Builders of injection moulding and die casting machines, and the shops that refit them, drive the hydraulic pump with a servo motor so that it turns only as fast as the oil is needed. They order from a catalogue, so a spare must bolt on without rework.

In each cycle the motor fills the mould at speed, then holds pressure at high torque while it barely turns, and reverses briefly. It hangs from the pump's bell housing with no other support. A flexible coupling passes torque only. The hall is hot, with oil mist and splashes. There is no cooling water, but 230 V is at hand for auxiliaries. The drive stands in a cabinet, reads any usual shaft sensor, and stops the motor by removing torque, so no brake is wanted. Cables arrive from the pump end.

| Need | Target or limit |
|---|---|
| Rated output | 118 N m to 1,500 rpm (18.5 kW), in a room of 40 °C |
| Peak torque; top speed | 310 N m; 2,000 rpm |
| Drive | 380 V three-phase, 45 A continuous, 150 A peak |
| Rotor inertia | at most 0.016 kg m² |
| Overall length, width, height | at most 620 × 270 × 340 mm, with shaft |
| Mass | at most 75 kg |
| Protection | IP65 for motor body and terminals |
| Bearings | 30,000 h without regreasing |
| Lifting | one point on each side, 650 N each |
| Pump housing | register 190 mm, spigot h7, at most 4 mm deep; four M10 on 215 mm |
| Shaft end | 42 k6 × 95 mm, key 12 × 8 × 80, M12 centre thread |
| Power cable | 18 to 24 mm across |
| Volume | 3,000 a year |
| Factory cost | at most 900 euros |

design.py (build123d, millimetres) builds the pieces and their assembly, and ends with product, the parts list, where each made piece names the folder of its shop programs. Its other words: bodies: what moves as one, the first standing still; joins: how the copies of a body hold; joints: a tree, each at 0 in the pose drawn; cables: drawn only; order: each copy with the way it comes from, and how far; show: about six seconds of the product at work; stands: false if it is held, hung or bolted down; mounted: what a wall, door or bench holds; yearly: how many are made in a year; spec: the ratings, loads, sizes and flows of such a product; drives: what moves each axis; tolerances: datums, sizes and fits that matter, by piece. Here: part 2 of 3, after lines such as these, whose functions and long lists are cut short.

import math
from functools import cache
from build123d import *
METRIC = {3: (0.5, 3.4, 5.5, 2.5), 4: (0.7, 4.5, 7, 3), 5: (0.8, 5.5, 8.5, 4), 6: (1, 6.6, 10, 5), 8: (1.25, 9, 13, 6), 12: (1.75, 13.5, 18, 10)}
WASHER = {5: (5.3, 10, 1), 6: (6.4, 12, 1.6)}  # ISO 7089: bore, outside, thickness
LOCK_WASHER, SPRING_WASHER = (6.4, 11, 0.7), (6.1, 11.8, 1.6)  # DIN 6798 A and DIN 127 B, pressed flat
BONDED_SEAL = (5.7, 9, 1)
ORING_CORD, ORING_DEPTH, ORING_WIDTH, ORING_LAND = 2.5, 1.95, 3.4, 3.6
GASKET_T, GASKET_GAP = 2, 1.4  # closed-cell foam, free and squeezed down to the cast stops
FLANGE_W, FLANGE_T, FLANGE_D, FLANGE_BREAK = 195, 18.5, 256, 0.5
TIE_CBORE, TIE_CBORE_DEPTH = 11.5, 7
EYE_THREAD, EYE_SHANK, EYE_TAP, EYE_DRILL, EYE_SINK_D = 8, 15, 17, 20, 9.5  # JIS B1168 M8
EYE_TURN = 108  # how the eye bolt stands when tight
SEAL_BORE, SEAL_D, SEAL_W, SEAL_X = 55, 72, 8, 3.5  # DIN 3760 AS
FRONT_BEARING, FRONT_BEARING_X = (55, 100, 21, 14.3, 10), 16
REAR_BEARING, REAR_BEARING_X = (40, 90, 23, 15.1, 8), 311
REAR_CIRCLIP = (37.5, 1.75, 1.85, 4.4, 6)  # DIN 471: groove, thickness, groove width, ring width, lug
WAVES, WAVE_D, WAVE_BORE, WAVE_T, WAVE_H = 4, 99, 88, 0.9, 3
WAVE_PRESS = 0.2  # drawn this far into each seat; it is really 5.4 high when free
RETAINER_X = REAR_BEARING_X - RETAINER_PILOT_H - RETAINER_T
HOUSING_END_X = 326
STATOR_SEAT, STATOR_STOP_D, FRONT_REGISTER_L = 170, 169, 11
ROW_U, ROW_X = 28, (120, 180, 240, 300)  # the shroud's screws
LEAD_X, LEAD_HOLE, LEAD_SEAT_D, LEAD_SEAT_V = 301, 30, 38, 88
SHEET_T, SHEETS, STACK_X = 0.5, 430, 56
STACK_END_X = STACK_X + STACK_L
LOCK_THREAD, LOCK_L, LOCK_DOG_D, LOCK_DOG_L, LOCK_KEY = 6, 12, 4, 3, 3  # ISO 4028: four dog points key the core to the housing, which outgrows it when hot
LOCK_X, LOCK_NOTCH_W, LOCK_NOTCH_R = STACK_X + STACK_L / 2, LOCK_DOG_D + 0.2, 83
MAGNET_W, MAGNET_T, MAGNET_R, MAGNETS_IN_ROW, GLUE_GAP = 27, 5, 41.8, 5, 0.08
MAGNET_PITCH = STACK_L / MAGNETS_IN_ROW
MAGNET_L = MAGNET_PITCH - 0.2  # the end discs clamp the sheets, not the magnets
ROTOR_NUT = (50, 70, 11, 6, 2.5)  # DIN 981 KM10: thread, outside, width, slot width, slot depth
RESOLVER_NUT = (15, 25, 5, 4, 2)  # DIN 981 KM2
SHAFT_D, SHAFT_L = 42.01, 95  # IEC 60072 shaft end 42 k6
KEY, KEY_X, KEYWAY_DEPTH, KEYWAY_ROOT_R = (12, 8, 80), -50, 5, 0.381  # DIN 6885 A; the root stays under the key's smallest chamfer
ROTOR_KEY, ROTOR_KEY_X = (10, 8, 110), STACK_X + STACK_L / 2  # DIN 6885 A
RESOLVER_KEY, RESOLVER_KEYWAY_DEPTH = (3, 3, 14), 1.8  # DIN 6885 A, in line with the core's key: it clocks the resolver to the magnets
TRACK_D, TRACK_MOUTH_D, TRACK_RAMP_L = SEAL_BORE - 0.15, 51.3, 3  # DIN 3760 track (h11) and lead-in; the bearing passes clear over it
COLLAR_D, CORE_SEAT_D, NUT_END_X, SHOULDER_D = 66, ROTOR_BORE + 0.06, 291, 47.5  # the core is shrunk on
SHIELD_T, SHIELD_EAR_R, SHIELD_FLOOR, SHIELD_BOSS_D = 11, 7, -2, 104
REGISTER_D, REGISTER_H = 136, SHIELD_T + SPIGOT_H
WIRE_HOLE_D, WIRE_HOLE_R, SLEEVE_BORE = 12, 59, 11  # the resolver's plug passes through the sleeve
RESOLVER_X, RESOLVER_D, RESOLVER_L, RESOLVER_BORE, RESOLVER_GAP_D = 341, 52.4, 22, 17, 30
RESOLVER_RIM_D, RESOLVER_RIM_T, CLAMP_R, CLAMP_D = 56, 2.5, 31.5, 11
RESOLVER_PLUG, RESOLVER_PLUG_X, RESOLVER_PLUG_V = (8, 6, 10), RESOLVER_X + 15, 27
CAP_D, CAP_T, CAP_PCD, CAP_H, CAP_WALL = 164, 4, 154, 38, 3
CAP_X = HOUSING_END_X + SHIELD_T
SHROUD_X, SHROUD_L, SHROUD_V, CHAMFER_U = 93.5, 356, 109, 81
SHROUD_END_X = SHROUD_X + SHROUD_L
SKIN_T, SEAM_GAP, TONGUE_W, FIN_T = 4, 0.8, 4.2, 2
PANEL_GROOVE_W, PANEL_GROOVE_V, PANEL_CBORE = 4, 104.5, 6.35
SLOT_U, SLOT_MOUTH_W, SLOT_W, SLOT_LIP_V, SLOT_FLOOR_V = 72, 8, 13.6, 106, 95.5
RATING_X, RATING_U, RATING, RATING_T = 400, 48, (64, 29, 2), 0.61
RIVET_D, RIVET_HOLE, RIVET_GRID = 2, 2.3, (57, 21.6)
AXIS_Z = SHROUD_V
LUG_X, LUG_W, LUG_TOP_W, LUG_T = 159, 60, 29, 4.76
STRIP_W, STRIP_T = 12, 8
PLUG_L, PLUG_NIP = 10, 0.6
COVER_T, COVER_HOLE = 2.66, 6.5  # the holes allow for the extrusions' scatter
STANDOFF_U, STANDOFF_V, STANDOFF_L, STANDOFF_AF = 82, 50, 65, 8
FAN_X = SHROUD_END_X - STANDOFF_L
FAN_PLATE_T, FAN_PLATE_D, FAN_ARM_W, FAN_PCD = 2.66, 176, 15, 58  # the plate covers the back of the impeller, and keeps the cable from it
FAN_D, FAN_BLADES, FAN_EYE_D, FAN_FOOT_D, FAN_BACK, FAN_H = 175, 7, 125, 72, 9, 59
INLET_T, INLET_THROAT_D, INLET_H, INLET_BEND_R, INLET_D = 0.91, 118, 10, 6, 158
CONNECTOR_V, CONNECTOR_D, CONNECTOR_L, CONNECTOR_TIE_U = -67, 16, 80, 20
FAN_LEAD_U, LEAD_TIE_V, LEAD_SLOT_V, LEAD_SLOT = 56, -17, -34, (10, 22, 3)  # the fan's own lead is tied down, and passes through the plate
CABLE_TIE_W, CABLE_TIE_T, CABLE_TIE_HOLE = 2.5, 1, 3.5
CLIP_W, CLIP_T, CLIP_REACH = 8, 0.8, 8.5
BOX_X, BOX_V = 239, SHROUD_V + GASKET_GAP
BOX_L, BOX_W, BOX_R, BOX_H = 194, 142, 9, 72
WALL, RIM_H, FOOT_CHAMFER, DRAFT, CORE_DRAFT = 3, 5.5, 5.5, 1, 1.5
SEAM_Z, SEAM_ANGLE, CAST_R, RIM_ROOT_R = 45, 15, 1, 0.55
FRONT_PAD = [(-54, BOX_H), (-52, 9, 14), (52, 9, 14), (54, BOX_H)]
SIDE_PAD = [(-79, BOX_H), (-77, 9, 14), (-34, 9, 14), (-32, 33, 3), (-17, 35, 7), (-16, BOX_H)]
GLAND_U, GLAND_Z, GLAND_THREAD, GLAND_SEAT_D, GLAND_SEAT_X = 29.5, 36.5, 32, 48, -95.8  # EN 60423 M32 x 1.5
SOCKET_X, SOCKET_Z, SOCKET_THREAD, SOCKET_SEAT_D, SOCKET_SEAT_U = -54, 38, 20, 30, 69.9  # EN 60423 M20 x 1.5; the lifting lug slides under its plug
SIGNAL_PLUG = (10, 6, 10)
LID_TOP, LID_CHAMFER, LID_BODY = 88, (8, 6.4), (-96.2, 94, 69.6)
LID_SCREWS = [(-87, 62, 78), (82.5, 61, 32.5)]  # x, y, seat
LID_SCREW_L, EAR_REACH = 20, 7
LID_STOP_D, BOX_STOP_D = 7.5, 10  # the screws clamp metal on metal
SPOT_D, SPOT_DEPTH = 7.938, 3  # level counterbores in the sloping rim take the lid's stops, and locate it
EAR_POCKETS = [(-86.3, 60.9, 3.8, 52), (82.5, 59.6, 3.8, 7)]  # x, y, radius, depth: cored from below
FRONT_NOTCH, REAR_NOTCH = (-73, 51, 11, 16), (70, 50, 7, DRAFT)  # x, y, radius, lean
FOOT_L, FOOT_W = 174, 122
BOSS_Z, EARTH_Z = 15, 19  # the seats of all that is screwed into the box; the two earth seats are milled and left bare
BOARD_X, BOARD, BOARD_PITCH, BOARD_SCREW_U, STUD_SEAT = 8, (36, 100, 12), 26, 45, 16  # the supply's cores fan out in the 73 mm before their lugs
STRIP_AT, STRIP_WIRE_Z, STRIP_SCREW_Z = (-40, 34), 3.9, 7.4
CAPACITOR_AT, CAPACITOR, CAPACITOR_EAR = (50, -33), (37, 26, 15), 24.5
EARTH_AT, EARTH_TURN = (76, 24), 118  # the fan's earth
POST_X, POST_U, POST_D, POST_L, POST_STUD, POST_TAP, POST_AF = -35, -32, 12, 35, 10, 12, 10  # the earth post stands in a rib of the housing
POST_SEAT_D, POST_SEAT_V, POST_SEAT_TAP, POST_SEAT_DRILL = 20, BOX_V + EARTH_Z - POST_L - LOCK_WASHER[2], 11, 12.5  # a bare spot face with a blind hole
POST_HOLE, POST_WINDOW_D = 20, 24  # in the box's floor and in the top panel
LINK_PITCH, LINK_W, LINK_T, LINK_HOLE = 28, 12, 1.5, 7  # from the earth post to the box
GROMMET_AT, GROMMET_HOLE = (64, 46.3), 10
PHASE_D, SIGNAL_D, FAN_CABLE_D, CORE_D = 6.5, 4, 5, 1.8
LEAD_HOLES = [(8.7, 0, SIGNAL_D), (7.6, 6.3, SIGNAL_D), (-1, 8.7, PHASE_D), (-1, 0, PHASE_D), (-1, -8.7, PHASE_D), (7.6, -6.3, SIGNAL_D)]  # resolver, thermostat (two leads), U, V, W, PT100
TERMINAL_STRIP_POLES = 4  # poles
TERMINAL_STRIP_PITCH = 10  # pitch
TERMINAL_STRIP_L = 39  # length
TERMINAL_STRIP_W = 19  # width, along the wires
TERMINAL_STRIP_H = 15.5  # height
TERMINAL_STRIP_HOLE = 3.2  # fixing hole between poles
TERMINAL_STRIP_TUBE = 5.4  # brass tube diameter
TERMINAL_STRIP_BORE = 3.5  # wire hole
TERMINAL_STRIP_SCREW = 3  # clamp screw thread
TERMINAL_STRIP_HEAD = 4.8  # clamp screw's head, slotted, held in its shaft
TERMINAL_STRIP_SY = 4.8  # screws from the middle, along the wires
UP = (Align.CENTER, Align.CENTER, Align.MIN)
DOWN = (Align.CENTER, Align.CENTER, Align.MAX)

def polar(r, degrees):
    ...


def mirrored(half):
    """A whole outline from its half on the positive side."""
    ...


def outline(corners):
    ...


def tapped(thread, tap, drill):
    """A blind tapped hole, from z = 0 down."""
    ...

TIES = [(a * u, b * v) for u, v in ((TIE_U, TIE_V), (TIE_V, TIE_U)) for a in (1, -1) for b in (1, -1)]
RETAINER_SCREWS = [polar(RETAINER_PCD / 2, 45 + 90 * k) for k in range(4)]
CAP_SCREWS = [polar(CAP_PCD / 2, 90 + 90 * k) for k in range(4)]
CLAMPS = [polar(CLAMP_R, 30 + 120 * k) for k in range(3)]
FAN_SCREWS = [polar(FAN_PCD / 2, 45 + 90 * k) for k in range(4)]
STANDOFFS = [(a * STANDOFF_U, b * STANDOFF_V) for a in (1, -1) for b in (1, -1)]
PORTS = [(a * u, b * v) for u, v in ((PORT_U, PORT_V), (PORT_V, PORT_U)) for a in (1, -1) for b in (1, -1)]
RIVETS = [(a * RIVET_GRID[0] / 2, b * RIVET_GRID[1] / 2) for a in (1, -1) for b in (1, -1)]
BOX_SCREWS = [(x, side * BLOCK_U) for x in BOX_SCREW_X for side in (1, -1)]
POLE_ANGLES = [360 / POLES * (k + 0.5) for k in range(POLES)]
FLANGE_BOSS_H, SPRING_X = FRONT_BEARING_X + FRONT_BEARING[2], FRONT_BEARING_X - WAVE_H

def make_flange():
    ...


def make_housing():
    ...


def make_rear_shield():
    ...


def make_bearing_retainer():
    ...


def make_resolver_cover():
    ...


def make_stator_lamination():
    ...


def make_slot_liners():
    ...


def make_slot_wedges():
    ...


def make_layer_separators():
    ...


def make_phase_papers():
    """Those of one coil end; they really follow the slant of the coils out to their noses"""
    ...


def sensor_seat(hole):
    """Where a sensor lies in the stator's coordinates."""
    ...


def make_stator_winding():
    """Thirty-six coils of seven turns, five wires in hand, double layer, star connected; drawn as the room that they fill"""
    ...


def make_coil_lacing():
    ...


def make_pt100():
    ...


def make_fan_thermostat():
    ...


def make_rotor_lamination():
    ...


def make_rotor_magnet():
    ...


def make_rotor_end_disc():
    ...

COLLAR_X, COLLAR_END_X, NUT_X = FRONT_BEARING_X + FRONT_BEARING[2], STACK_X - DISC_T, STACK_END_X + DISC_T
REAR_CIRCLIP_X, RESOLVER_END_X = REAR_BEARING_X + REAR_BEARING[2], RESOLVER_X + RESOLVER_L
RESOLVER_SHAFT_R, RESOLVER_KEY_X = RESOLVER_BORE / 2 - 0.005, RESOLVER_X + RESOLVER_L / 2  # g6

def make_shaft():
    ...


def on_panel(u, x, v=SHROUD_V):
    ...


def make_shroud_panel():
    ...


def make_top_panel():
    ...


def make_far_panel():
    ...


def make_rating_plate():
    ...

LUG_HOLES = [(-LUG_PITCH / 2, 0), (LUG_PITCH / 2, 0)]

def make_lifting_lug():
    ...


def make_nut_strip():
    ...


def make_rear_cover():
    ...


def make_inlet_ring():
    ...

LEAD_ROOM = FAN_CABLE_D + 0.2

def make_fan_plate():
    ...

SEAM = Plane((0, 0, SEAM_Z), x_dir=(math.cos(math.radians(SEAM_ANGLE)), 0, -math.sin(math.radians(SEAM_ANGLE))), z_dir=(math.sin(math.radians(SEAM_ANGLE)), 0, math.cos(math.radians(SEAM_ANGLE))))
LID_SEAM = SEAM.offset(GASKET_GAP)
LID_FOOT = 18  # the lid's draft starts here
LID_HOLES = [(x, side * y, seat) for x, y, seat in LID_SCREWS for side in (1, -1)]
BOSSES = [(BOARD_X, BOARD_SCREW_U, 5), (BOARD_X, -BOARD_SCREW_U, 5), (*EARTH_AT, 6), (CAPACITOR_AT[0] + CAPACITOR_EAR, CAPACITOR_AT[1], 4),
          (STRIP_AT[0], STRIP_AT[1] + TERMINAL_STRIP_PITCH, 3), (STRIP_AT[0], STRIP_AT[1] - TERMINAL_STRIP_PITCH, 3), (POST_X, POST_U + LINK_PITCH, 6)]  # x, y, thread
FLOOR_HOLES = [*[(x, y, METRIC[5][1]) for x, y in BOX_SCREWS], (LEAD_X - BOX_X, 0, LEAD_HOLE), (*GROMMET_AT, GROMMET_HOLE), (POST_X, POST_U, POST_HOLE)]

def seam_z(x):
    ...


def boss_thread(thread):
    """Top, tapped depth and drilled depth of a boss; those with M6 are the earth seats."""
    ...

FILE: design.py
def lid_thread(x, seat):
    """Top, tapped depth and drilled depth of a lid screw's hole in the box."""
    top = round(seam_z(x) - SPOT_DEPTH, 1)
    tap = round(top - (seat - LID_SCREW_L) + 1.2, 1)
    return top, tap, tap + 1.5


def drafted(x0, x1, y0, y1, radius, z0, z1, draft):
    """A block with round corners that has its sizes at z0 and narrows toward z1."""
    with BuildPart() as block:
        with BuildSketch(Plane.XY.offset(z0) if z1 > z0 else Plane((0, 0, z0), x_dir=(1, 0, 0), z_dir=(0, 0, -1))):
            with Locations(((x0 + x1) / 2, (y0 + y1) / 2 * (1 if z1 > z0 else -1))):
                RectangleRounded(abs(x1 - x0), abs(y1 - y0), radius)
        extrude(amount=abs(z1 - z0), taper=draft)
    return block.part


def sharp_edges(part, hollow):
    """The inside corners of a part if hollow, and else its outside ones."""
    sides = {}
    for face in part.faces():
        for edge in face.edges():
            sides.setdefault(edge, []).append(face.normal_at(edge @ 0.5))
    return [edge for edge, (a, *b) in sides.items() if b and a.get_angle(b[0]) > 5 and part.is_inside(edge @ 0.5 + (a - b[0]).normalized() * 0.05) == hollow]


def corner_blocks(x, y, radius, z0, z1, draft):
    """Two blocks that fill the corners beyond x and y, on both sides."""
    return [drafted(x, math.copysign(130, x), side * y, side * 110, radius, z0, z1, draft) for side in (1, -1)]


def screw_ears():
    """The four corners are filled, so that the gasket passes inside the lid's screws."""
    return [ear for x, y, _ in LID_SCREWS for ear in corner_blocks(x - math.copysign(EAR_REACH, x), y - EAR_REACH, EAR_REACH, seam_z(x) + 5, 0, -CORE_DRAFT)]


def box_outside():
    half_l, half_w = BOX_L / 2, BOX_W / 2
    with BuildPart() as pads:  # where the wall stands out as far as the rim
        with Locations(SEAM):
            Box(300, 200, 2 * RIM_H)
        with BuildSketch(Plane.YZ.offset(-half_l - 1)):
            add(outline(FRONT_PAD))
        extrude(amount=10)
        with BuildSketch(Plane.XZ):
            add(outline(SIDE_PAD))
        extrude(amount=half_w + 1, both=True)
        add(drafted(-half_l, half_l, -half_w, half_w, BOX_R, BOX_H, 0, DRAFT), mode=Mode.INTERSECT)
    with BuildPart() as body:
        add(drafted(WALL - half_l, half_l - WALL, WALL - half_w, half_w - WALL, BOX_R - 1, BOX_H, 0, DRAFT))
        chamfer(body.edges().group_by(Axis.Z)[0], FOOT_CHAMFER)
        add(pads.part)
        split(bisect_by=SEAM, keep=Keep.BOTTOM)
        for x, y, radius, depth in EAR_POCKETS:
            with Locations((x, y), (x, -y)):
                Cone(radius, radius - depth * math.tan(math.radians(CORE_DRAFT)), depth, align=UP, mode=Mode.SUBTRACT)
        with Locations(*BOX_SCREWS):
            Cylinder(BOX_STOP_D / 2, GASKET_GAP, align=DOWN)
        fillet(sharp_edges(body.part, hollow=True), CAST_R)
    return body.part


def box_room(stock=0):
    """The inside; stock is what is left on the earth seats for milling."""
    half_l, half_w = BOX_L / 2 - 2 * WALL, BOX_W / 2 - 2 * WALL
    with BuildPart() as room:
        add(drafted(-half_l, half_l, -half_w, half_w, BOX_R - 2, BOX_H, WALL, CORE_DRAFT))
        chamfer(room.edges().group_by(Axis.Z)[0], 4)
        add(screw_ears(), mode=Mode.SUBTRACT)
        for x, y, thread in [*BOSSES, (*CAPACITOR_AT, 1)]:  # the last one is only a rest
            with Locations((x, y, WALL)):
                Cone(thread / 2 + 2.9, thread / 2 + 2.2, boss_thread(thread)[0] + (stock if thread == 6 else 0) - WALL, align=UP, mode=Mode.SUBTRACT)
        fillet([e for e in sharp_edges(room.part, hollow=False) if (e @ 0.5).Z < seam_z((e @ 0.5).X)], CAST_R)
    return room.part


def make_terminal_box():
    with BuildPart() as box:
        add(box_outside())
        add(box_room(), mode=Mode.SUBTRACT)
        for x, y, d in FLOOR_HOLES:
            with Locations((x, y)):
                Hole(d / 2, WALL + 0.5)
        for x, y, thread in BOSSES:
            top, tap, drill = boss_thread(thread)
            with Locations((x, y, top)):
                add(tapped(thread, tap, drill), mode=Mode.SUBTRACT)
        for x, y, seat in LID_HOLES:
            top, tap, drill = lid_thread(x, seat)
            with Locations((x, y, top)):
                Cylinder(SPOT_D / 2, 5, align=UP, mode=Mode.SUBTRACT)
                add(tapped(4, tap, drill), mode=Mode.SUBTRACT)
        entries = [(Plane((GLAND_SEAT_X, side * GLAND_U, GLAND_Z), z_dir=(-1, 0, 0)), GLAND_THREAD, GLAND_SEAT_D) for side in (1, -1)]
        for seat, thread, spot in [*entries, (Plane((SOCKET_X, SOCKET_SEAT_U, SOCKET_Z), z_dir=(0, 1, 0)), SOCKET_THREAD, SOCKET_SEAT_D)]:
            with Locations(seat):
                Cylinder(spot / 2, 5, align=UP, mode=Mode.SUBTRACT)
                Hole(thread / 2, 8)
    return box.part


def lid_outside():
    front, rear, half_w = LID_BODY
    (front_x, front_y, front_r, front_lean), (rear_x, rear_y, rear_r, rear_lean) = FRONT_NOTCH, REAR_NOTCH
    with BuildPart() as rim:
        add(drafted(-BOX_L / 2, BOX_L / 2, -BOX_W / 2, BOX_W / 2, BOX_R, LID_FOOT, LID_TOP, DRAFT))
        split(bisect_by=LID_SEAM.offset(RIM_H), keep=Keep.BOTTOM)
    with BuildPart() as lid:
        add(drafted(front, rear, -half_w, half_w, BOX_R, LID_FOOT, LID_TOP, DRAFT))
        top = lid.faces().sort_by(Axis.Z)[-1]
        chamfer(top.edges(), *LID_CHAMFER[::-1], reference=top)
        add(corner_blocks(front_x, front_y, front_r, LID_SCREWS[0][2], LID_TOP + 1, -front_lean), mode=Mode.SUBTRACT)
        add(corner_blocks(rear_x, rear_y, rear_r, LID_FOOT, LID_TOP + 1, -rear_lean), mode=Mode.SUBTRACT)
        fillet([e for e in sharp_edges(lid.part, hollow=True) if (e @ 0.5).Z > LID_FOOT + 1], CAST_R)
        add(rim.part)
        with Locations(*LID_HOLES[2:]):
            Cone(7, 6.5, 8, align=DOWN)
        split(bisect_by=LID_SEAM, keep=Keep.TOP)
        fillet(sharp_edges(lid.part, hollow=True), RIM_ROOT_R)
    return lid.part


def lid_room():
    front, rear, half_w = LID_BODY
    (front_x, front_y, front_r, front_lean), (rear_x, rear_y, rear_r, _) = FRONT_NOTCH, REAR_NOTCH
    (screw_x, screw_y, seat), _ = LID_SCREWS
    with BuildPart() as room:
        add(drafted(front + WALL - 0.3, rear - WALL + 0.3, WALL - 0.3 - half_w, half_w - WALL + 0.3, BOX_R - 1, LID_FOOT, LID_TOP - WALL, CORE_DRAFT))
        top = room.faces().sort_by(Axis.Z)[-1]
        chamfer(top.edges(), LID_CHAMFER[1] - 1.5, LID_CHAMFER[0] - 1.8, reference=top)
        add(corner_blocks(front_x + 2.3, front_y - 2.3, front_r + 2.3, seat - WALL, LID_TOP, -front_lean), mode=Mode.SUBTRACT)
        add(corner_blocks(rear_x - WALL, rear_y - WALL, rear_r + WALL, LID_FOOT, LID_TOP, -CORE_DRAFT), mode=Mode.SUBTRACT)
        add(corner_blocks(screw_x + EAR_REACH, screw_y - EAR_REACH, EAR_REACH, seam_z(screw_x) - 5, LID_TOP, -2 * CORE_DRAFT), mode=Mode.SUBTRACT)
        fillet([e for e in sharp_edges(room.part, hollow=False) if (e @ 0.5).Z > seam_z((e @ 0.5).X) - 3], CAST_R)
    return room.part


def lid_stops():
    with BuildPart() as stops:
        with Locations(*[(x, y, lid_thread(x, seat)[0]) for x, y, seat in LID_HOLES]):
            Cone(LID_STOP_D / 2 - 0.2, LID_STOP_D / 2, 2 * SPOT_DEPTH, align=UP)
        chamfer([e for e in stops.edges().filter_by(GeomType.CIRCLE) if e.radius < LID_STOP_D / 2 - 0.1], 0.3)
        split(bisect_by=LID_SEAM, keep=Keep.BOTTOM)
    return stops.part


def make_terminal_box_lid():
    with BuildPart() as lid:
        add(lid_outside())
        add(lid_room(), mode=Mode.SUBTRACT)
        add(lid_stops())
        with Locations(*LID_HOLES):
            Hole(METRIC[4][1] / 2, 15)
    return lid.part


def on_seam(x):
    """A place along the box, measured on the sloping gasket."""
    return x / math.cos(math.radians(SEAM_ANGLE))


LID_GASKET_HOLE = LID_STOP_D + 0.7


def lid_gasket_outlines():
    (front_x, front_y, _), (rear_x, rear_y, _) = LID_SCREWS
    end, side, inner_end, inner_side = on_seam(BOX_L / 2 - 1.1), BOX_W / 2 - 1.1, on_seam(BOX_L / 2 - 6), BOX_W / 2 - 5.8
    front_ear, rear_ear = on_seam(front_x + EAR_REACH), on_seam(rear_x - EAR_REACH)
    half = [(-inner_end, front_y - EAR_REACH, 1), (front_ear, front_y - EAR_REACH, EAR_REACH), (front_ear, inner_side, 1),
            (rear_ear, inner_side, 1), (rear_ear, rear_y - EAR_REACH, EAR_REACH), (inner_end, rear_y - EAR_REACH, 1)]
    outer = mirrored([(end, -side, BOX_R - 1), (end, side, BOX_R - 1)])
    return outer, [(a, -b, r) for a, b, r in half] + half[::-1], [(on_seam(x), y) for x, y, _ in LID_HOLES]


def make_lid_gasket():
    outer, inner, holes = lid_gasket_outlines()
    with BuildPart() as gasket:
        with BuildSketch():
            add(outline(outer))
            add(outline(inner), mode=Mode.SUBTRACT)
            with Locations(*holes):
                Circle(LID_GASKET_HOLE / 2, mode=Mode.SUBTRACT)
        extrude(amount=GASKET_T)
    return gasket.part


BOX_GASKET_OUTLINE = mirrored([(FOOT_L / 2, -FOOT_W / 2, 2), (FOOT_L / 2, FOOT_W / 2, 2)])
BOX_GASKET_WINDOW = [(-56, -46, 6), (32, -46, 6), (32, 46, 6), (-56, 46, 6)]
BOX_GASKET_HOLES = [*[(x, y, BOX_STOP_D + 3) for x, y in BOX_SCREWS], (LEAD_X - BOX_X, 0, LEAD_SEAT_D), (*GROMMET_AT, GROMMET_HOLE + 6)]


def make_box_gasket():
    with BuildPart() as gasket:
        with BuildSketch():
            add(outline(BOX_GASKET_OUTLINE))
            add(outline(BOX_GASKET_WINDOW), mode=Mode.SUBTRACT)
            for x, y, d in BOX_GASKET_HOLES:
                with Locations((x, y)):
                    Circle(d / 2, mode=Mode.SUBTRACT)
        extrude(amount=GASKET_T)
    return gasket.part


LEAD_SEAL_H, LEAD_SEAL_NIP, LEAD_SEAL_PRESS = BOX_V - LEAD_SEAT_V, 0.7, 1.5  # drawn free: too wide by the nip, too long by the press at each end
LEAD_SEAL_TOP, LEAD_SEAL_TAIL = LEAD_SEAL_H + LEAD_SEAL_PRESS, WALL + LEAD_SEAL_PRESS


def lead_seal_body():
    plug, collar = LEAD_HOLE / 2 + LEAD_SEAL_NIP, LEAD_SEAT_D / 2 - 1
    with BuildPart() as body:
        with BuildSketch(Plane.XZ):
            Polygon((0, -LEAD_SEAL_TAIL), (plug - 1, -LEAD_SEAL_TAIL), (plug, 1 - LEAD_SEAL_TAIL), (plug, -LEAD_SEAL_PRESS), (collar, -LEAD_SEAL_PRESS), (collar, LEAD_SEAL_TOP),
                    (plug, LEAD_SEAL_TOP), (plug, LEAD_SEAL_TOP + WALL), (plug - 1, LEAD_SEAL_TOP + WALL + 1), (0, LEAD_SEAL_TOP + WALL + 1), align=None)
        revolve(axis=Axis.Z)
    return body.part


def make_lead_seal():
    with BuildPart() as seal:
        add(lead_seal_body())
        for x, y, d in LEAD_HOLES:
            with Locations((x, y)):
                Hole(d / 2)
    return seal.part


# ---------------------------------------------------------------- Bought parts


def make_cap_screw(thread, length):
    pitch, _, head, key = METRIC[thread]
    with BuildPart() as screw:
        Cylinder(thread / 2, length, align=DOWN)
        chamfer(screw.edges().group_by(Axis.Z)[0], 0.6 * pitch)
        Cylinder(head / 2, thread, align=UP)
        chamfer(screw.edges().group_by(Axis.Z)[-1], thread / 12)
        with BuildSketch(Plane.XY.offset(thread)):
            RegularPolygon(key / 2, 6, major_radius=False)
        extrude(amount=-0.55 * thread, mode=Mode.SUBTRACT)
    return screw.part


def make_stator_lock_screw():
    """From the tip of its dog point outward."""
    with BuildPart() as screw:
        with Locations((0, 0, LOCK_DOG_L)):
            Cylinder(LOCK_THREAD / 2, LOCK_L - LOCK_DOG_L, align=UP)
        chamfer(screw.edges().filter_by(GeomType.CIRCLE), 0.5)
        Cylinder(LOCK_DOG_D / 2, LOCK_DOG_L, align=UP)
        chamfer(screw.edges().group_by(Axis.Z)[0], 0.3)
        with BuildSketch(Plane.XY.offset(LOCK_L)):
            RegularPolygon(LOCK_KEY / 2, 6, major_radius=False)
        extrude(amount=-3.5, mode=Mode.SUBTRACT)
    return screw.part


def make_washer(bore, outside, thickness):
    with BuildPart() as washer:
        Cylinder(outside / 2, thickness, align=UP)
        Hole(bore / 2)
    return washer.part


def make_terminal_nut():
    with BuildPart() as nut:
        with BuildSketch():
            RegularPolygon(5, 6, major_radius=False)
            Circle(3, mode=Mode.SUBTRACT)
        extrude(amount=5.2)
    return nut.part


def make_drive_rivet():
    with BuildPart() as rivet:
        with BuildSketch(Plane.XZ):
            add(outline([(0, 1.3), (1.85, 1.3, 1), (1.85, 0), (RIVET_D / 2, 0), (RIVET_D / 2, 0.5 - SKIN_T), (RIVET_D / 2 - 0.2, -SKIN_T), (0, -SKIN_T)]))
        revolve(axis=Axis.Z)
    return rivet.part


def make_o_ring(d):
    """As it lies stretched in the groove of a spigot for a bore of d."""
    with BuildPart() as ring:
        Torus(d / 2 - ORING_DEPTH + ORING_CORD / 2, ORING_CORD / 2)
    return ring.part


def make_bearing_ring(bearing, outer):
    bore, outside, width, ball, _ = bearing
    pitch = (bore + outside) / 4
    land = pitch + 0.3 * ball if outer else pitch - 0.3 * ball
    seat = outside / 2 if outer else bore / 2
    with BuildPart() as ring:
        with BuildSketch(Plane.XZ):
            add(outline([(land, 0), (seat, 0, 1.5), (seat, width, 1.5), (land, width)]))
            with Locations((pitch, width / 2)):
                Circle(ball / 2 + 0.03, mode=Mode.SUBTRACT)
            if outer:
                with Locations((pitch + 0.05, 1.2), (pitch + 0.05, width - 1.2)):
                    Rectangle(0.6 * ball, 1)  # the two steel shields
        revolve(axis=Axis.Z)
    return ring.part


def make_bearing_balls(bearing):
    bore, outside, width, ball, count = bearing
    pitch = (bore + outside) / 4
    with BuildPart() as balls:
        with Locations((0, 0, width / 2)):
            Cylinder(pitch + 2, 2)  # the cage
            Hole(pitch - 2)
            with PolarLocations(pitch, count):
                Sphere(ball / 2, rotation=(0, 90, 0))
    return balls.part


def make_circlip(circlip):
    groove, thickness, _, width, lug = circlip
    with BuildPart() as ring:
        with BuildSketch():
            with Locations((0, 0.2 * width)):
                Circle(groove / 2 + 0.8 * width)
            with Locations((0, -0.3 * groove)):
                Rectangle(16, groove, align=(Align.CENTER, Align.MAX))
            Circle(groove / 2 + lug, mode=Mode.INTERSECT)
            Circle(groove / 2, mode=Mode.SUBTRACT)
            Rectangle(6, groove, align=(Align.CENTER, Align.MAX), mode=Mode.SUBTRACT)
            with Locations(*[(side * 5.5, -math.sqrt((groove / 2 + lug - 2.5) ** 2 - 5.5**2)) for side in (1, -1)]):
                Circle(1.25, mode=Mode.SUBTRACT)
        extrude(amount=thickness)
    return ring.part


def make_wave_spring():
    wave = (WAVE_H - WAVE_T) / 2 + WAVE_PRESS
    rims = [Edge.make_spline([(*polar(d / 2, a), wave + wave * math.cos(math.radians(WAVES * a))) for a in range(0, 360, 10)], periodic=True) for d in (WAVE_BORE, WAVE_D)]
    with BuildPart() as spring:
        extrude(Face.make_surface_from_curves(*rims), amount=WAVE_T, dir=(0, 0, 1))
    return spring.part


def make_lock_nut(nut):
    thread, outside, width, slot, depth = nut
    with BuildPart() as ring:
        Cylinder(outside / 2, width, align=UP)
        chamfer(ring.edges().group_by(Axis.Z)[-1], width / 4)
        Hole(thread / 2)
        with PolarLocations(outside / 2, 4):
            Box(2 * depth, slot, 3 * width, mode=Mode.SUBTRACT)
    return ring.part


def make_key(key):
    width, height, length = key
    with BuildPart() as bar:
        with BuildSketch():
            SlotOverall(length, width)
        extrude(amount=height)
        chamfer(bar.edges().group_by(Axis.Z)[0] + bar.edges().group_by(Axis.Z)[-1], height / 16)
    return bar.part


def make_shaft_seal():
    r, room = TRACK_D / 2, (SEAL_D - TRACK_D) / 2
    case = [(0.93, 0), (1, 0.1), (1, 0.9), (0.93, 1), (0.76, 1), (0.72, 0.95), (0.72, 0.28)]
    lips = [(0.3, 0.28), (0.25, 0.42), (0.3, 0.56), (0.41, 0.66), (0.36, 0.88), (0.23, 0.95), (0, 0.72), (0.2, 0.28), (0.2, 0.2), (0, 0.12), (0, 0.06), (0.22, 0)]
    with BuildPart() as seal:
        with BuildSketch(Plane.XZ):
            Polygon(*[(r + a * room, b * SEAL_W) for a, b in case], *[(r + a * SEAL_W, b * SEAL_W) for a, b in lips], align=None)
        revolve(axis=Axis.Z)
    return seal.part


def make_eye_bolt():
    with BuildPart() as bolt:
        with BuildSketch(Plane.XZ):
            add(outline([(0, -EYE_SHANK), (3.3, -EYE_SHANK), (4, 0.7 - EYE_SHANK), (4, 0), (8, 0, 0.8), (8, 5, 1.5), (2, 6.5), (0, 6.5)]))
        revolve(axis=Axis.Z)
        with Locations(Location((0, 0, 17), (90, 0, 0))):
            Torus(13.15, 3.15, rotation=(0, 0, 90))
    return bolt.part


def make_resolver_stator():
    rim = HOUSING_END_X + REGISTER_H - RESOLVER_X
    with BuildPart() as stator:
        Cylinder(RESOLVER_D / 2, RESOLVER_L, align=UP)
        with Locations((0, 0, rim)):
            Cylinder(RESOLVER_RIM_D / 2, RESOLVER_RIM_T, align=UP)
        with Locations(Plane((0, RESOLVER_PLUG_V, RESOLVER_PLUG_X - RESOLVER_X), x_dir=(1, 0, 0), z_dir=(0, 1, 0))):
            Box(RESOLVER_PLUG[0] + 3, RESOLVER_PLUG[1] + 3, 10)  # its socket
            add(make_crimp_plug(RESOLVER_PLUG, grip=0.04), mode=Mode.SUBTRACT)
        Hole(RESOLVER_GAP_D / 2 + 0.3)
    return stator.part


def make_crimp_plug(size, grip=0):
    width, thickness, height = size
    with BuildPart() as plug:
        Box(width - grip, thickness - grip, height, align=UP)
        chamfer(plug.edges().filter_by(Axis.Z).group_by(Axis.X)[0], 1)  # keyed
    return plug.part


def make_resolver_rotor():
    with BuildPart() as rotor:
        Cylinder(RESOLVER_GAP_D / 2, RESOLVER_L, align=UP)
        Hole(RESOLVER_BORE / 2)
        chamfer(rotor.edges().filter_by(GeomType.CIRCLE), 0.6)
        Box(RESOLVER_KEY[0], RESOLVER_BORE / 2 + RESOLVER_KEY[1] - RESOLVER_KEYWAY_DEPTH + 0.2, RESOLVER_L, align=(Align.CENTER, Align.MIN, Align.MIN), mode=Mode.SUBTRACT)
    return rotor.part


def make_resolver_clamp():
    """A stepped washer: its lip lies on the resolver's rim, and its heel stays clear of the shield."""
    with BuildPart() as clamp:
        with Locations((0, 0, RESOLVER_RIM_T)):
            Cylinder(CLAMP_R - RESOLVER_RIM_D / 2 - 0.2, RESOLVER_RIM_T - 0.2, align=DOWN)
            Cylinder(CLAMP_D / 2 - 0.5, 1.5, align=UP)
        Hole(1.6)
    return clamp.part


def make_fan_motor():
    """The fixed half of the external-rotor fan: its foot with four tapped holes, and its stator."""
    with BuildPart() as motor:
        Cylinder(FAN_FOOT_D / 2, FAN_BACK - 1, align=UP)
        Cylinder(27, 44, align=UP)
        with Locations(*FAN_SCREWS):
            Cylinder(2, FAN_BACK - 1, align=UP, mode=Mode.SUBTRACT)
    return motor.part


def make_fan_impeller():
    r, eye = FAN_D / 2, FAN_EYE_D / 2
    shroud = [(eye, FAN_H), (eye, FAN_H - 8, 5), (r, FAN_H - 13)]
    with BuildPart() as blades:
        with BuildSketch(Plane.XY.offset(FAN_BACK)):
            with PolarLocations(0, FAN_BLADES):
                SlotArc(Edge.make_three_point_arc(polar(56, 0), polar(71, -23), polar(r - 1.5, -43)), 2)
        extrude(amount=FAN_H - FAN_BACK - 7)
        with BuildSketch(Plane.XZ):
            Polygon((0, FAN_BACK), (r, FAN_BACK), (r, FAN_H - 12), (eye + 4, FAN_H - 7.6), (eye, FAN_H - 9), (0, FAN_H - 20), align=None)
        revolve(axis=Axis.Z, mode=Mode.INTERSECT)
    with BuildPart() as impeller:
        with BuildSketch(Plane.XZ):
            add(outline([(27.1, FAN_BACK), (r, FAN_BACK), (r, FAN_BACK + 2), (35, FAN_BACK + 2), (35, 48, 5), (0, 48), (0, 44.1), (27.1, 44.1)]))
            add(outline([*shroud, (r, FAN_H - 11), (eye + 2, FAN_H - 6.4, 3), (eye + 2, FAN_H)]))
        revolve(axis=Axis.Z)
        add(blades.part)
    return impeller.part


def make_fan_connector():
    """Both moulded halves, screwed together."""
    r, end = CONNECTOR_D / 2, CONNECTOR_L / 2
    half = [(r, 7), (r - 2, 7), (r - 2, 9), (r, 9), (r, end - 14), (FAN_CABLE_D / 2 + 1.5, end), (0, end)]
    with BuildPart() as pair:
        with BuildSketch(Plane.XZ):
            Polygon(*half, *[(a, -b) for a, b in half[::-1]], align=None)
        revolve(axis=Axis.Z)
    return pair.part


def make_cable_tie(d):
    """Drawn tight round a lead or plug of diameter d and the fan plate, which lies on the side of +y; its head is on the side away from the impeller."""
    with BuildPart() as tie:
        with BuildSketch():
            for r, mode in ((d / 2 + CABLE_TIE_T, Mode.ADD), (d / 2, Mode.SUBTRACT)):
                Circle(r, mode=mode)
                Rectangle(2 * r, r + FAN_PLATE_T, align=(Align.CENTER, Align.MIN), mode=mode)
        extrude(amount=CABLE_TIE_W / 2, both=True)
        with Locations((0, d / 2 + FAN_PLATE_T + 2 if d == LEAD_ROOM else -d / 2 - 2)):
            Box(5, 3.6, 4.7)
    return tie.part


def make_cable_clip():
    """A loop for the fan cable along x, with its two legs closed under the screw."""
    r = FAN_CABLE_D / 2 + CLIP_T
    with BuildPart() as clip:
        with BuildSketch():
            Circle(CLIP_W / 2)
            Rectangle(CLIP_W, CLIP_REACH, align=(Align.CENTER, Align.MIN))
        extrude(amount=2 * CLIP_T)
        Hole(METRIC[4][1] / 2)
        with Locations(Plane((0, CLIP_REACH, r), z_dir=(1, 0, 0))):
            Cylinder(r, CLIP_W)
            Hole(FAN_CABLE_D / 2)
    return clip.part


def make_standoff():
    with BuildPart() as standoff:
        with BuildSketch():
            RegularPolygon(STANDOFF_AF / 2, 6, major_radius=False)
        extrude(amount=STANDOFF_L)
        with Locations((0, 0, 0), (0, 0, STANDOFF_L - 13)):
            Cylinder(2.5, 13, align=UP, mode=Mode.SUBTRACT)
    return standoff.part


def make_slot_plug():
    with BuildPart() as plug:
        with BuildSketch():
            RectangleRounded(SLOT_W + PLUG_NIP, SLOT_LIP_V - SLOT_FLOOR_V + PLUG_NIP, 1)
        extrude(amount=PLUG_L)
    return plug.part


GLAND_BORE, GLAND_NECK_D, GLAND_NECK_H, GLAND_H, GLAND_CAP_D, GLAND_FLUTES = 24, 38, 28, 38, 46, 28


def make_gland_body():
    with BuildPart() as body:
        Cylinder(GLAND_THREAD / 2, 10, align=DOWN)
        Cylinder(23, 1.5, align=UP)
        with BuildSketch(Plane.XY.offset(1.5)):
            RegularPolygon(21, 6, major_radius=False)
            Circle(23.5, mode=Mode.INTERSECT)
        extrude(amount=7)
        Cylinder(GLAND_NECK_D / 2, GLAND_NECK_H, align=UP)
        Hole(GLAND_BORE / 2)
    return body.part


def make_gland_cap():
    with BuildPart() as cap:
        with BuildSketch(Plane.XZ):
            add(outline([(GLAND_NECK_D / 2, 11.5), (GLAND_CAP_D / 2, 11.5, 1), (GLAND_CAP_D / 2, 28), (22, 34, 4), (17.5, GLAND_H, 1), (15, GLAND_H, 0.8), (15, GLAND_H - 5), (GLAND_NECK_D / 2, GLAND_H - 5)]))
        revolve(axis=Axis.Z)
        with BuildSketch(Plane.XY.offset(15)):
            with PolarLocations(GLAND_CAP_D / 2 + 1.7, GLAND_FLUTES, start_angle=180 / GLAND_FLUTES):
                Circle(2.5)  # grip flutes
        extrude(amount=11, mode=Mode.SUBTRACT)
    return cap.part


def make_gland_seal():
    with BuildPart() as seal:
        with Locations((0, 0, GLAND_NECK_H)):
            Cylinder(GLAND_NECK_D / 2, GLAND_H - 5 - GLAND_NECK_H, align=UP)
        Hole(GLAND_BORE / 2)
    return seal.part


SOCKET_TAIL = 12
SIGNAL_PLUG_SEAT = Plane((0, 0, SIGNAL_PLUG[2] / 2 - SOCKET_TAIL), x_dir=(0, 1, 0), z_dir=(0, 0, -1))


def make_signal_socket():
    with BuildPart() as socket:
        Cylinder(SOCKET_THREAD / 2, 8, align=DOWN)
        Cylinder(8, SOCKET_TAIL, align=DOWN)
        with BuildSketch():
            RegularPolygon(12.5, 6, major_radius=False)
        extrude(amount=5)
        Cylinder(11.5, 22, align=UP)
        with Locations((0, 0, 10)):
            Cylinder(9.5, 12, align=UP, mode=Mode.SUBTRACT)
            with PolarLocations(6.5, 11):
                Cylinder(0.5, 7, align=UP)
            with PolarLocations(3, 6):
                Cylinder(0.5, 7, align=UP)
            with Locations((0, 9.2)):
                Box(2, 1.6, 11, align=UP)  # keyed
        with Locations(SIGNAL_PLUG_SEAT):
            add(make_crimp_plug(SIGNAL_PLUG, grip=0.04), mode=Mode.SUBTRACT)
    return socket.part


STUDS = [(0, side * BOARD_PITCH) for side in (1, 0, -1)]


def make_terminal_board():
    with BuildPart() as board:
        with BuildSketch():
            RectangleRounded(*BOARD[:2], 5)
        extrude(amount=BOARD[2])
        with GridLocations(1, BOARD_PITCH, 1, 2):
            Box(BOARD[0], 3, STUD_SEAT + 12, align=UP)  # barriers between the phases
        with Locations((0, BOARD_SCREW_U), (0, -BOARD_SCREW_U)):
            Hole(METRIC[5][1] / 2)
    return board.part


def make_terminal_stud():
    with BuildPart() as stud:
        with BuildSketch():
            RegularPolygon(6, 6, major_radius=False)
        extrude(amount=BOARD[2] - STUD_SEAT)
        Cylinder(3, 15, align=UP)
        chamfer(stud.edges().group_by(Axis.Z)[-1], 0.6)
    return stud.part


PHASE_LUG, EARTH_LUG = (11, 2, 6.8, 20.5), (11, 0.8, 3.6, 16)  # palm, thickness, barrel, reach


def make_cable_lug(lug):
    palm, thickness, barrel, reach = lug
    with BuildPart() as ring:
        with BuildSketch():
            Circle(palm / 2)
            Rectangle(reach - 6, barrel - 1, align=(Align.MIN, Align.CENTER))
        extrude(amount=thickness)
        with BuildSketch(Plane.YZ.offset(reach)):
            with Locations((0, barrel / 2 + 0.1)):
                Circle(barrel / 2)
        extrude(amount=8.5 - reach)
        Hole(3.2)
    return ring.part


STRIP_POLES = [TERMINAL_STRIP_PITCH * (k - 1.5) for k in range(TERMINAL_STRIP_POLES)]  # along y: supply live, fan live, auxiliary winding, neutral

def make_terminal_strip_housing():
    mid = 1.2 + TERMINAL_STRIP_TUBE / 2
    with BuildPart() as housing:
        with BuildSketch():
            Rectangle(TERMINAL_STRIP_L - 2, TERMINAL_STRIP_HOLE + 2.4)  # the web that joins the poles
        extrude(amount=2.5)
        with GridLocations(TERMINAL_STRIP_PITCH, 1, TERMINAL_STRIP_POLES, 1):
            Box(TERMINAL_STRIP_PITCH - 1, TERMINAL_STRIP_W, mid + TERMINAL_STRIP_TUBE / 2 + 0.8, align=(Align.CENTER, Align.CENTER, Align.MIN))
            with Locations((0, -TERMINAL_STRIP_SY), (0, TERMINAL_STRIP_SY)):
                Cylinder(TERMINAL_STRIP_HEAD / 2 + 1.05, TERMINAL_STRIP_H, align=(Align.CENTER, Align.CENTER, Align.MIN))
        with GridLocations(TERMINAL_STRIP_PITCH, 1, TERMINAL_STRIP_POLES - 1, 1):
            Cylinder(TERMINAL_STRIP_HOLE / 2, 3 * TERMINAL_STRIP_H, mode=Mode.SUBTRACT)  # for the fixing screws, whose heads sit between the towers
        with GridLocations(TERMINAL_STRIP_PITCH, 1, TERMINAL_STRIP_POLES, 1):
            with Locations(Location((0, 0, mid), (90, 0, 0))):
                Cylinder(TERMINAL_STRIP_TUBE / 2 + 0.03, TERMINAL_STRIP_W + 1, mode=Mode.SUBTRACT)
            with Locations((0, -TERMINAL_STRIP_SY, mid), (0, TERMINAL_STRIP_SY, mid)):
                Cylinder(TERMINAL_STRIP_SCREW / 2 + 0.5, TERMINAL_STRIP_H, align=(Align.CENTER, Align.CENTER, Align.MIN), mode=Mode.SUBTRACT)
            with Locations((0, -TERMINAL_STRIP_SY, mid + TERMINAL_STRIP_TUBE / 2), (0, TERMINAL_STRIP_SY, mid + TERMINAL_STRIP_TUBE / 2)):
                Cylinder(TERMINAL_STRIP_HEAD / 2 + 0.25, TERMINAL_STRIP_H, align=(Align.CENTER, Align.CENTER, Align.MIN), mode=Mode.SUBTRACT)  # room for the head to come down
    return housing.part


def make_terminal_strip_tubes():
    with BuildPart() as tubes:
        with GridLocations(TERMINAL_STRIP_PITCH, 1, TERMINAL_STRIP_POLES, 1):
            with Locations(Location((0, 0, 1.2 + TERMINAL_STRIP_TUBE / 2), (90, 0, 0))):
                Cylinder(TERMINAL_STRIP_TUBE / 2, TERMINAL_STRIP_W - 4)
                Cylinder(TERMINAL_STRIP_BORE / 2, TERMINAL_STRIP_W, mode=Mode.SUBTRACT)
            with Locations((0, -TERMINAL_STRIP_SY, 1.2 + TERMINAL_STRIP_TUBE / 2), (0, TERMINAL_STRIP_SY, 1.2 + TERMINAL_STRIP_TUBE / 2)):
                Cylinder(TERMINAL_STRIP_SCREW / 2 + 0.03, TERMINAL_STRIP_H, align=(Align.CENTER, Align.CENTER, Align.MIN), mode=Mode.SUBTRACT)
    return tubes.part


def make_terminal_strip_screws():
    tip = 1.2 + TERMINAL_STRIP_TUBE / 2 + TERMINAL_STRIP_BORE / 2
    with BuildPart() as screws:
        with GridLocations(TERMINAL_STRIP_PITCH, 1, TERMINAL_STRIP_POLES, 1):
            with Locations((0, -TERMINAL_STRIP_SY, tip), (0, TERMINAL_STRIP_SY, tip)):
                Cylinder(TERMINAL_STRIP_SCREW / 2, TERMINAL_STRIP_H - 1.5 - tip, align=(Align.CENTER, Align.CENTER, Align.MIN))
            with Locations((0, -TERMINAL_STRIP_SY, TERMINAL_STRIP_H - 1.5), (0, TERMINAL_STRIP_SY, TERMINAL_STRIP_H - 1.5)):
                Cylinder(TERMINAL_STRIP_HEAD / 2, 0.7 * TERMINAL_STRIP_SCREW, align=(Align.CENTER, Align.CENTER, Align.MAX))
                Box(TERMINAL_STRIP_HEAD + 1, 0.8, 1.8, mode=Mode.SUBTRACT)
    return screws.part


def make_fan_capacitor():
    with BuildPart() as case:
        Box(*CAPACITOR, align=UP)
        fillet(case.edges().filter_by(Axis.Y), 1)
        with BuildSketch():
            with Locations((CAPACITOR_EAR - 1.5, 0)):
                RectangleRounded(13, 12, 4)
            with Locations((CAPACITOR_EAR, 0)):
                Circle(2.15, mode=Mode.SUBTRACT)
        extrude(amount=2.5)
    return case.part


def make_grommet(hole, cable_d):
    bore, neck = cable_d / 2, hole / 2
    with BuildPart() as grommet:
        with BuildSketch(Plane.XZ):
            add(outline([(bore, -2.5), (neck - 0.8, -2.5), (neck + 0.7, 0), (neck, 0), (neck, WALL), (neck + 2, WALL), (neck + 2, WALL + 2, 0.8), (bore, WALL + 2)]))
        revolve(axis=Axis.Z)
    return grommet.part


def make_earth_post():
    with BuildPart() as post:
        Cylinder(POST_D / 2, POST_L - POST_AF, align=UP)
        with BuildSketch(Plane.XY.offset(POST_L)):
            RegularPolygon(POST_AF / 2, 6, major_radius=False)  # a spanner holds it inside the box
        extrude(amount=-POST_AF)
        Cylinder(3, POST_STUD, align=DOWN)
        with Locations((0, 0, POST_L)):
            Cylinder(3, POST_TAP, align=DOWN, mode=Mode.SUBTRACT)
    return post.part


def make_earth_link():
    with BuildPart() as link:
        with BuildSketch():
            SlotCenterToCenter(LINK_PITCH, LINK_W, rotation=90)
            with GridLocations(1, LINK_PITCH, 1, 2):
                Circle(LINK_HOLE / 2, mode=Mode.SUBTRACT)
        extrude(amount=LINK_T)
    return link.part


# ---------------------------------------------------------------- Places


def axial(x, y=0, v=0, turn=0, back=False):
    """On a line parallel to the shaft: z points rearward (forward, if back), y up."""
    return Location(Plane((x, y, AXIS_Z + v), x_dir=(0, -1 if back else 1, 0), z_dir=(-1 if back else 1, 0, 0))) * Rot(0, 0, turn)


def in_box(x=0, y=0, z=0, turn=0):
    return Location((BOX_X + x, y, AXIS_Z + BOX_V + z), (0, 0, turn))


def on_side(turn, u, x, v):
    """On one side of the shroud (0 top, 90 near, 180 bottom, 270 far), z pointing outward and x rearward."""
    return axial(SHROUD_X, turn=turn) * Location(on_panel(u, x, v))


SIDES = (0, 90, 180, 270)
LUG_SEATS = [Location(Plane((LUG_X, side * SHROUD_V, AXIS_Z + SLOT_U), x_dir=(-side, 0, 0), z_dir=(0, side, 0))) for side in (-1, 1)]
RATING_SEAT = on_side(270, -RATING_U, RATING_X, SHROUD_V)
GLAND_SEATS = [in_box(GLAND_SEAT_X, side * GLAND_U, GLAND_Z) * Rot(0, -90, 0) for side in (-1, 1)]
PHASE_TURNS = [math.degrees(math.atan2(hole[1] - y, LEAD_X - BOX_X + hole[0] - BOARD_X)) for hole, (_, y) in zip(LEAD_HOLES[2:5], STUDS)]
STUD_SEATS = [in_box(BOARD_X, y, BOSS_Z + STUD_SEAT, turn) for (_, y), turn in zip(STUDS, PHASE_TURNS)]
EARTH_SEAT = in_box(*EARTH_AT, EARTH_Z, EARTH_TURN)
POST_SEAT = Location((BOX_X + POST_X, POST_U, AXIS_Z + POST_SEAT_V))
SOCKET_SEAT = in_box(SOCKET_X, SOCKET_SEAT_U, SOCKET_Z) * Rot(-90, 0, 0)
ORING_X = ORING_LAND + ORING_WIDTH / 2
POST_TOP, EARTH_TERMINAL = (in_box(POST_X, POST_U + y, EARTH_Z + LINK_T) for y in (0, LINK_PITCH))
EARTH_SCREW_SEATS = [EARTH_SEAT * Pos(0, 0, EARTH_LUG[1]), POST_TOP, EARTH_TERMINAL * Pos(0, 0, WASHER[6][2])]
FAN_PLATE_X = FAN_X - FAN_PLATE_T
CONNECTOR_X, FAN_LEAD_X = FAN_PLATE_X - CONNECTOR_D / 2, FAN_X + LEAD_ROOM / 2

if __name__ == "__main__":
    stator_sheet, rotor_sheet, magnet, disc = make_stator_lamination(), make_rotor_lamination(), make_rotor_magnet(), make_rotor_end_disc()
    papers, lock_screw = make_phase_papers(), make_stator_lock_screw()
    panel, lug, nut_strip, plug = make_shroud_panel(), make_lifting_lug(), make_nut_strip(), make_slot_plug()
    m3x12, m3x16, m4x12, m4x20, m4x8 = (make_cap_screw(*size) for size in ((3, 12), (3, 16), (4, 12), (4, 20), (4, 8)))
    m5x12, m5x16, m5x20, m5x45, m6x12, m6x16, m6x25 = (make_cap_screw(*size) for size in ((5, 12), (5, 16), (5, 20), (5, 45), (6, 12), (6, 16), (6, 25)))
    washer5, washer6, large_o_ring = make_washer(*WASHER[5]), make_washer(*WASHER[6]), make_o_ring(STATOR_SEAT)
    lock_washer, spring_washer, bonded_seal = (make_washer(*size) for size in (LOCK_WASHER, SPRING_WASHER, BONDED_SEAL))
    assembly = Compound(children=[
        axial(FLANGE_T) * make_housing(),  # Housing-1
        axial(0) * make_flange(),  # Flange-1
        axial(HOUSING_END_X) * make_rear_shield(),  # Rear shield-1
        *[axial(x) * large_o_ring for x in (FLANGE_T + ORING_X, HOUSING_END_X - ORING_X)],  # Housing O-ring
        *[axial(TIE_CBORE_DEPTH, u, v, back=True) * m6x25 for u, v in TIES],  # Flange screw
        *[axial(CAP_X, u, v) * m6x25 for u, v in TIES],  # Shield screw
        axial(SEAL_X) * make_shaft_seal(),  # Shaft seal-1
        Location((FLANGE_T / 2, 0, AXIS_Z + FLANGE_W / 2), (0, 0, EYE_TURN)) * make_eye_bolt(),  # Eye bolt-1
        *[axial(STACK_X + k * SHEET_T) * stator_sheet for k in range(SHEETS)],  # Stator lamination
        *[on_side(turn, 0, LOCK_X, LOCK_NOTCH_R) * lock_screw for turn in SIDES],  # Stator lock screw
        axial(STACK_X) * make_slot_liners(),  # Slot liners-1
        axial(STACK_X) * make_slot_wedges(),  # Slot wedges-1
        axial(STACK_X) * make_layer_separators(),  # Layer separators-1
        *[seat * papers for seat in (axial(STACK_X), axial(STACK_END_X, back=True))],  # Phase papers
        axial(STACK_X) * make_stator_winding(),  # Stator winding-1
        axial(STACK_X) * make_coil_lacing(),  # Coil lacing-1
        axial(STACK_X) * sensor_seat(LEAD_HOLES[5]) * make_pt100(),  # Winding temperature sensor-1
        axial(STACK_X) * sensor_seat(LEAD_HOLES[1]) * make_fan_thermostat(),  # Fan thermostat-1
        axial(0) * make_shaft(),  # Shaft-1
        Location((KEY_X, 0, AXIS_Z + SHAFT_D / 2 - KEYWAY_DEPTH)) * make_key(KEY),  # Shaft key-1
        Location((ROTOR_KEY_X, 0, AXIS_Z + CORE_SEAT_D / 2 - KEYWAY_DEPTH)) * make_key(ROTOR_KEY),  # Rotor key-1
        Location((RESOLVER_KEY_X, 0, AXIS_Z + RESOLVER_SHAFT_R - RESOLVER_KEYWAY_DEPTH)) * make_key(RESOLVER_KEY),  # Resolver key-1
        *[axial(STACK_X + k * SHEET_T) * rotor_sheet for k in range(SHEETS)],  # Rotor lamination
        *[axial(STACK_X + (k + 0.5) * MAGNET_PITCH - MAGNET_L / 2, *polar(MAGNET_R, a), a) * magnet for k in range(MAGNETS_IN_ROW) for a in POLE_ANGLES],  # Rotor magnet
        *[axial(x) * disc for x in (COLLAR_END_X, STACK_END_X)],  # Rotor end disc
        axial(NUT_X) * make_lock_nut(ROTOR_NUT),  # Rotor lock nut-1
        axial(FRONT_BEARING_X) * make_bearing_ring(FRONT_BEARING, False),  # Front bearing inner ring-1
        axial(FRONT_BEARING_X) * make_bearing_ring(FRONT_BEARING, True),  # Front bearing outer ring-1
        axial(FRONT_BEARING_X) * make_bearing_balls(FRONT_BEARING),  # Front bearing balls-1
        axial(RETAINER_X) * make_bearing_retainer(),  # Bearing retainer-1
        *[axial(HOUSING_END_X + REGISTER_H, u, v) * m5x45 for u, v in RETAINER_SCREWS],  # Retainer screw
        axial(REAR_BEARING_X) * make_bearing_ring(REAR_BEARING, False),  # Rear bearing inner ring-1
        axial(REAR_BEARING_X) * make_bearing_ring(REAR_BEARING, True),  # Rear bearing outer ring-1
        axial(REAR_BEARING_X) * make_bearing_balls(REAR_BEARING),  # Rear bearing balls-1
        axial(REAR_CIRCLIP_X) * make_circlip(REAR_CIRCLIP),  # Rear circlip-1
        axial(SPRING_X - WAVE_PRESS) * make_wave_spring(),  # Wave spring-1
        axial(RESOLVER_X) * make_resolver_stator(),  # Resolver stator-1
        axial(RESOLVER_X) * make_resolver_rotor(),  # Resolver rotor-1
        Location((RESOLVER_PLUG_X, 0, AXIS_Z + RESOLVER_PLUG_V), (0, 0, 90)) * make_crimp_plug(RESOLVER_PLUG),  # Resolver plug-1
        axial(HOUSING_END_X + SHIELD_FLOOR, 0, WIRE_HOLE_R) * make_washer(SLEEVE_BORE, WIRE_HOLE_D + 0.4, REGISTER_H - SHIELD_FLOOR),  # Cable sleeve-1
        axial(RESOLVER_END_X) * make_lock_nut(RESOLVER_NUT),  # Resolver lock nut-1
        *[axial(HOUSING_END_X + REGISTER_H, u, v) * make_resolver_clamp() for u, v in CLAMPS],  # Resolver clamp
        *[axial(HOUSING_END_X + REGISTER_H + RESOLVER_RIM_T + 1.5, u, v) * m3x12 for u, v in CLAMPS],  # Clamp screw
        axial(CAP_X + ORING_X) * make_o_ring(REGISTER_D),  # Cover O-ring-1
        axial(CAP_X) * make_resolver_cover(),  # Resolver cover-1
        axial(CAP_X + CAP_T, *CAP_SCREWS[0]) * make_cable_clip(),  # Fan cable clip-1
        *[axial(CAP_X + CAP_T + (0 if k else 2 * CLIP_T), u, v) * m4x12 for k, (u, v) in enumerate(CAP_SCREWS)],  # Resolver cover screw
        axial(SHROUD_X) * make_top_panel(),  # Top panel-1
        *[axial(SHROUD_X, turn=turn) * panel for turn in SIDES[1:3]],  # Shroud panel
        axial(SHROUD_X, turn=SIDES[3]) * make_far_panel(),  # Far panel-1
        *[on_side(turn, side * ROW_U, x, PANEL_GROOVE_V) * m3x16 for turn in SIDES for x in ROW_X for side in (1, -1)],  # Panel screw
        *[axial(SHROUD_END_X - PLUG_L, turn=turn) * Pos(side * SLOT_U, (SLOT_LIP_V + SLOT_FLOOR_V) / 2) * plug for turn in SIDES for side in (1, -1)],  # Slot plug
        RATING_SEAT * make_rating_plate(),  # Rating plate-1
        *[RATING_SEAT * Pos(a, b, RATING_T) * make_drive_rivet() for a, b in RIVETS],  # Rating plate rivet
        *[seat * lug for seat in LUG_SEATS],  # Lifting lug
        *[seat * Pos(0, 0, SLOT_LIP_V - SHROUD_V - STRIP_T / 2) * nut_strip for seat in LUG_SEATS],  # Nut strip
        *[seat * Pos(a, b, LUG_T) * washer6 for seat in LUG_SEATS for a, b in LUG_HOLES],  # Lug washer
        *[seat * Pos(a, b, LUG_T + WASHER[6][2]) * m6x16 for seat in LUG_SEATS for a, b in LUG_HOLES],  # Lug screw
        axial(SHROUD_END_X) * make_rear_cover(),  # Rear cover-1
        axial(SHROUD_END_X - INLET_H) * make_inlet_ring(),  # Inlet ring-1
        *[axial(SHROUD_END_X + COVER_T, u, v) * washer5 for u, v in PORTS],  # Rear cover washer
        *[axial(SHROUD_END_X + COVER_T + WASHER[5][2], u, v) * m5x16 for u, v in PORTS],  # Rear cover screw
        *[axial(FAN_X, u, v) * make_standoff() for u, v in STANDOFFS],  # Fan standoff
        *[seat * m5x12 for u, v in STANDOFFS for seat in (axial(SHROUD_END_X + COVER_T, u, v), axial(FAN_PLATE_X, u, v, back=True))],  # Standoff screw
        axial(FAN_PLATE_X) * make_fan_plate(),  # Fan plate-1
        axial(FAN_X) * make_fan_motor(),  # Fan motor-1
        axial(FAN_X) * make_fan_impeller(),  # Fan impeller-1
        *[axial(FAN_PLATE_X, u, v, back=True) * m4x8 for u, v in FAN_SCREWS],  # Fan screw, thread lock
        Location((CONNECTOR_X, 0, AXIS_Z + CONNECTOR_V), (90, 0, 0)) * make_fan_connector(),  # Fan connector-1
        *[Location((CONNECTOR_X, side * CONNECTOR_TIE_U, AXIS_Z + CONNECTOR_V), (90, 0, -90)) * make_cable_tie(CONNECTOR_D) for side in (1, -1)],  # Connector tie
        Location((FAN_LEAD_X, FAN_LEAD_U, AXIS_Z + LEAD_TIE_V), (0, 0, 90)) * make_cable_tie(LEAD_ROOM),  # Lead tie-1
        POST_SEAT * Pos(0, 0, LOCK_WASHER[2]) * make_earth_post(),  # Earth post-1
        Location((LEAD_X, 0, AXIS_Z + LEAD_SEAT_V)) * make_lead_seal(),  # Lead seal-1
        in_box(z=-(GASKET_GAP + GASKET_T) / 2) * make_box_gasket(),  # Box gasket-1
        in_box() * make_terminal_box(),  # Terminal box-1
        *[in_box(x, y, WALL) * bonded_seal for x, y in BOX_SCREWS],  # Box screw seal
        *[in_box(x, y, WALL + BONDED_SEAL[2]) * m5x16 for x, y in BOX_SCREWS],  # Box screw
        in_box(*GROMMET_AT) * make_grommet(GROMMET_HOLE, FAN_CABLE_D),  # Fan cable grommet-1
        in_box(POST_X, POST_U) * make_grommet(POST_HOLE, POST_D),  # Earth post grommet-1
        *[seat * make_gland_body() for seat in GLAND_SEATS],  # Gland body
        *[seat * make_gland_cap() for seat in GLAND_SEATS],  # Gland cap
        *[seat * make_gland_seal() for seat in GLAND_SEATS],  # Gland seal
        SOCKET_SEAT * make_signal_socket(),  # Signal socket-1
        SOCKET_SEAT * Location(SIGNAL_PLUG_SEAT) * make_crimp_plug(SIGNAL_PLUG),  # Signal plug-1
        in_box(BOARD_X, 0, BOSS_Z) * make_terminal_board(),  # Terminal board-1
        *[seat * make_terminal_stud() for seat in STUD_SEATS],  # Terminal stud
        *[in_box(x, y, BOSS_Z + BOARD[2]) * m5x20 for x, y, _ in BOSSES[:2]],  # Board screw
        *[seat * make_cable_lug(PHASE_LUG) for seat in STUD_SEATS],  # Phase lug
        *[seat * Pos(0, 0, PHASE_LUG[1]) * washer6 for seat in STUD_SEATS],  # Terminal washer
        *[seat * Pos(0, 0, PHASE_LUG[1] + WASHER[6][2]) * spring_washer for seat in STUD_SEATS],  # Terminal spring washer
        *[seat * Pos(0, 0, PHASE_LUG[1] + WASHER[6][2] + SPRING_WASHER[2]) * make_terminal_nut() for seat in STUD_SEATS],  # Terminal nut
        EARTH_SEAT * make_cable_lug(EARTH_LUG),  # Earth lug-1
        in_box(POST_X, POST_U + LINK_PITCH / 2, EARTH_Z) * make_earth_link(),  # Earth link-1
        EARTH_TERMINAL * washer6,  # Link washer-1
        *[seat * lock_washer for seat in (*EARTH_SCREW_SEATS, POST_SEAT)],  # Earth lock washer
        *[seat * Pos(0, 0, LOCK_WASHER[2]) * m6x12 for seat in EARTH_SCREW_SEATS[:2]],  # Earth screw
        EARTH_SCREW_SEATS[2] * Pos(0, 0, LOCK_WASHER[2]) * m6x16,  # Link screw-1
        in_box(*STRIP_AT, BOSS_Z, 90) * make_terminal_strip_housing(),  # Terminal strip housing-1
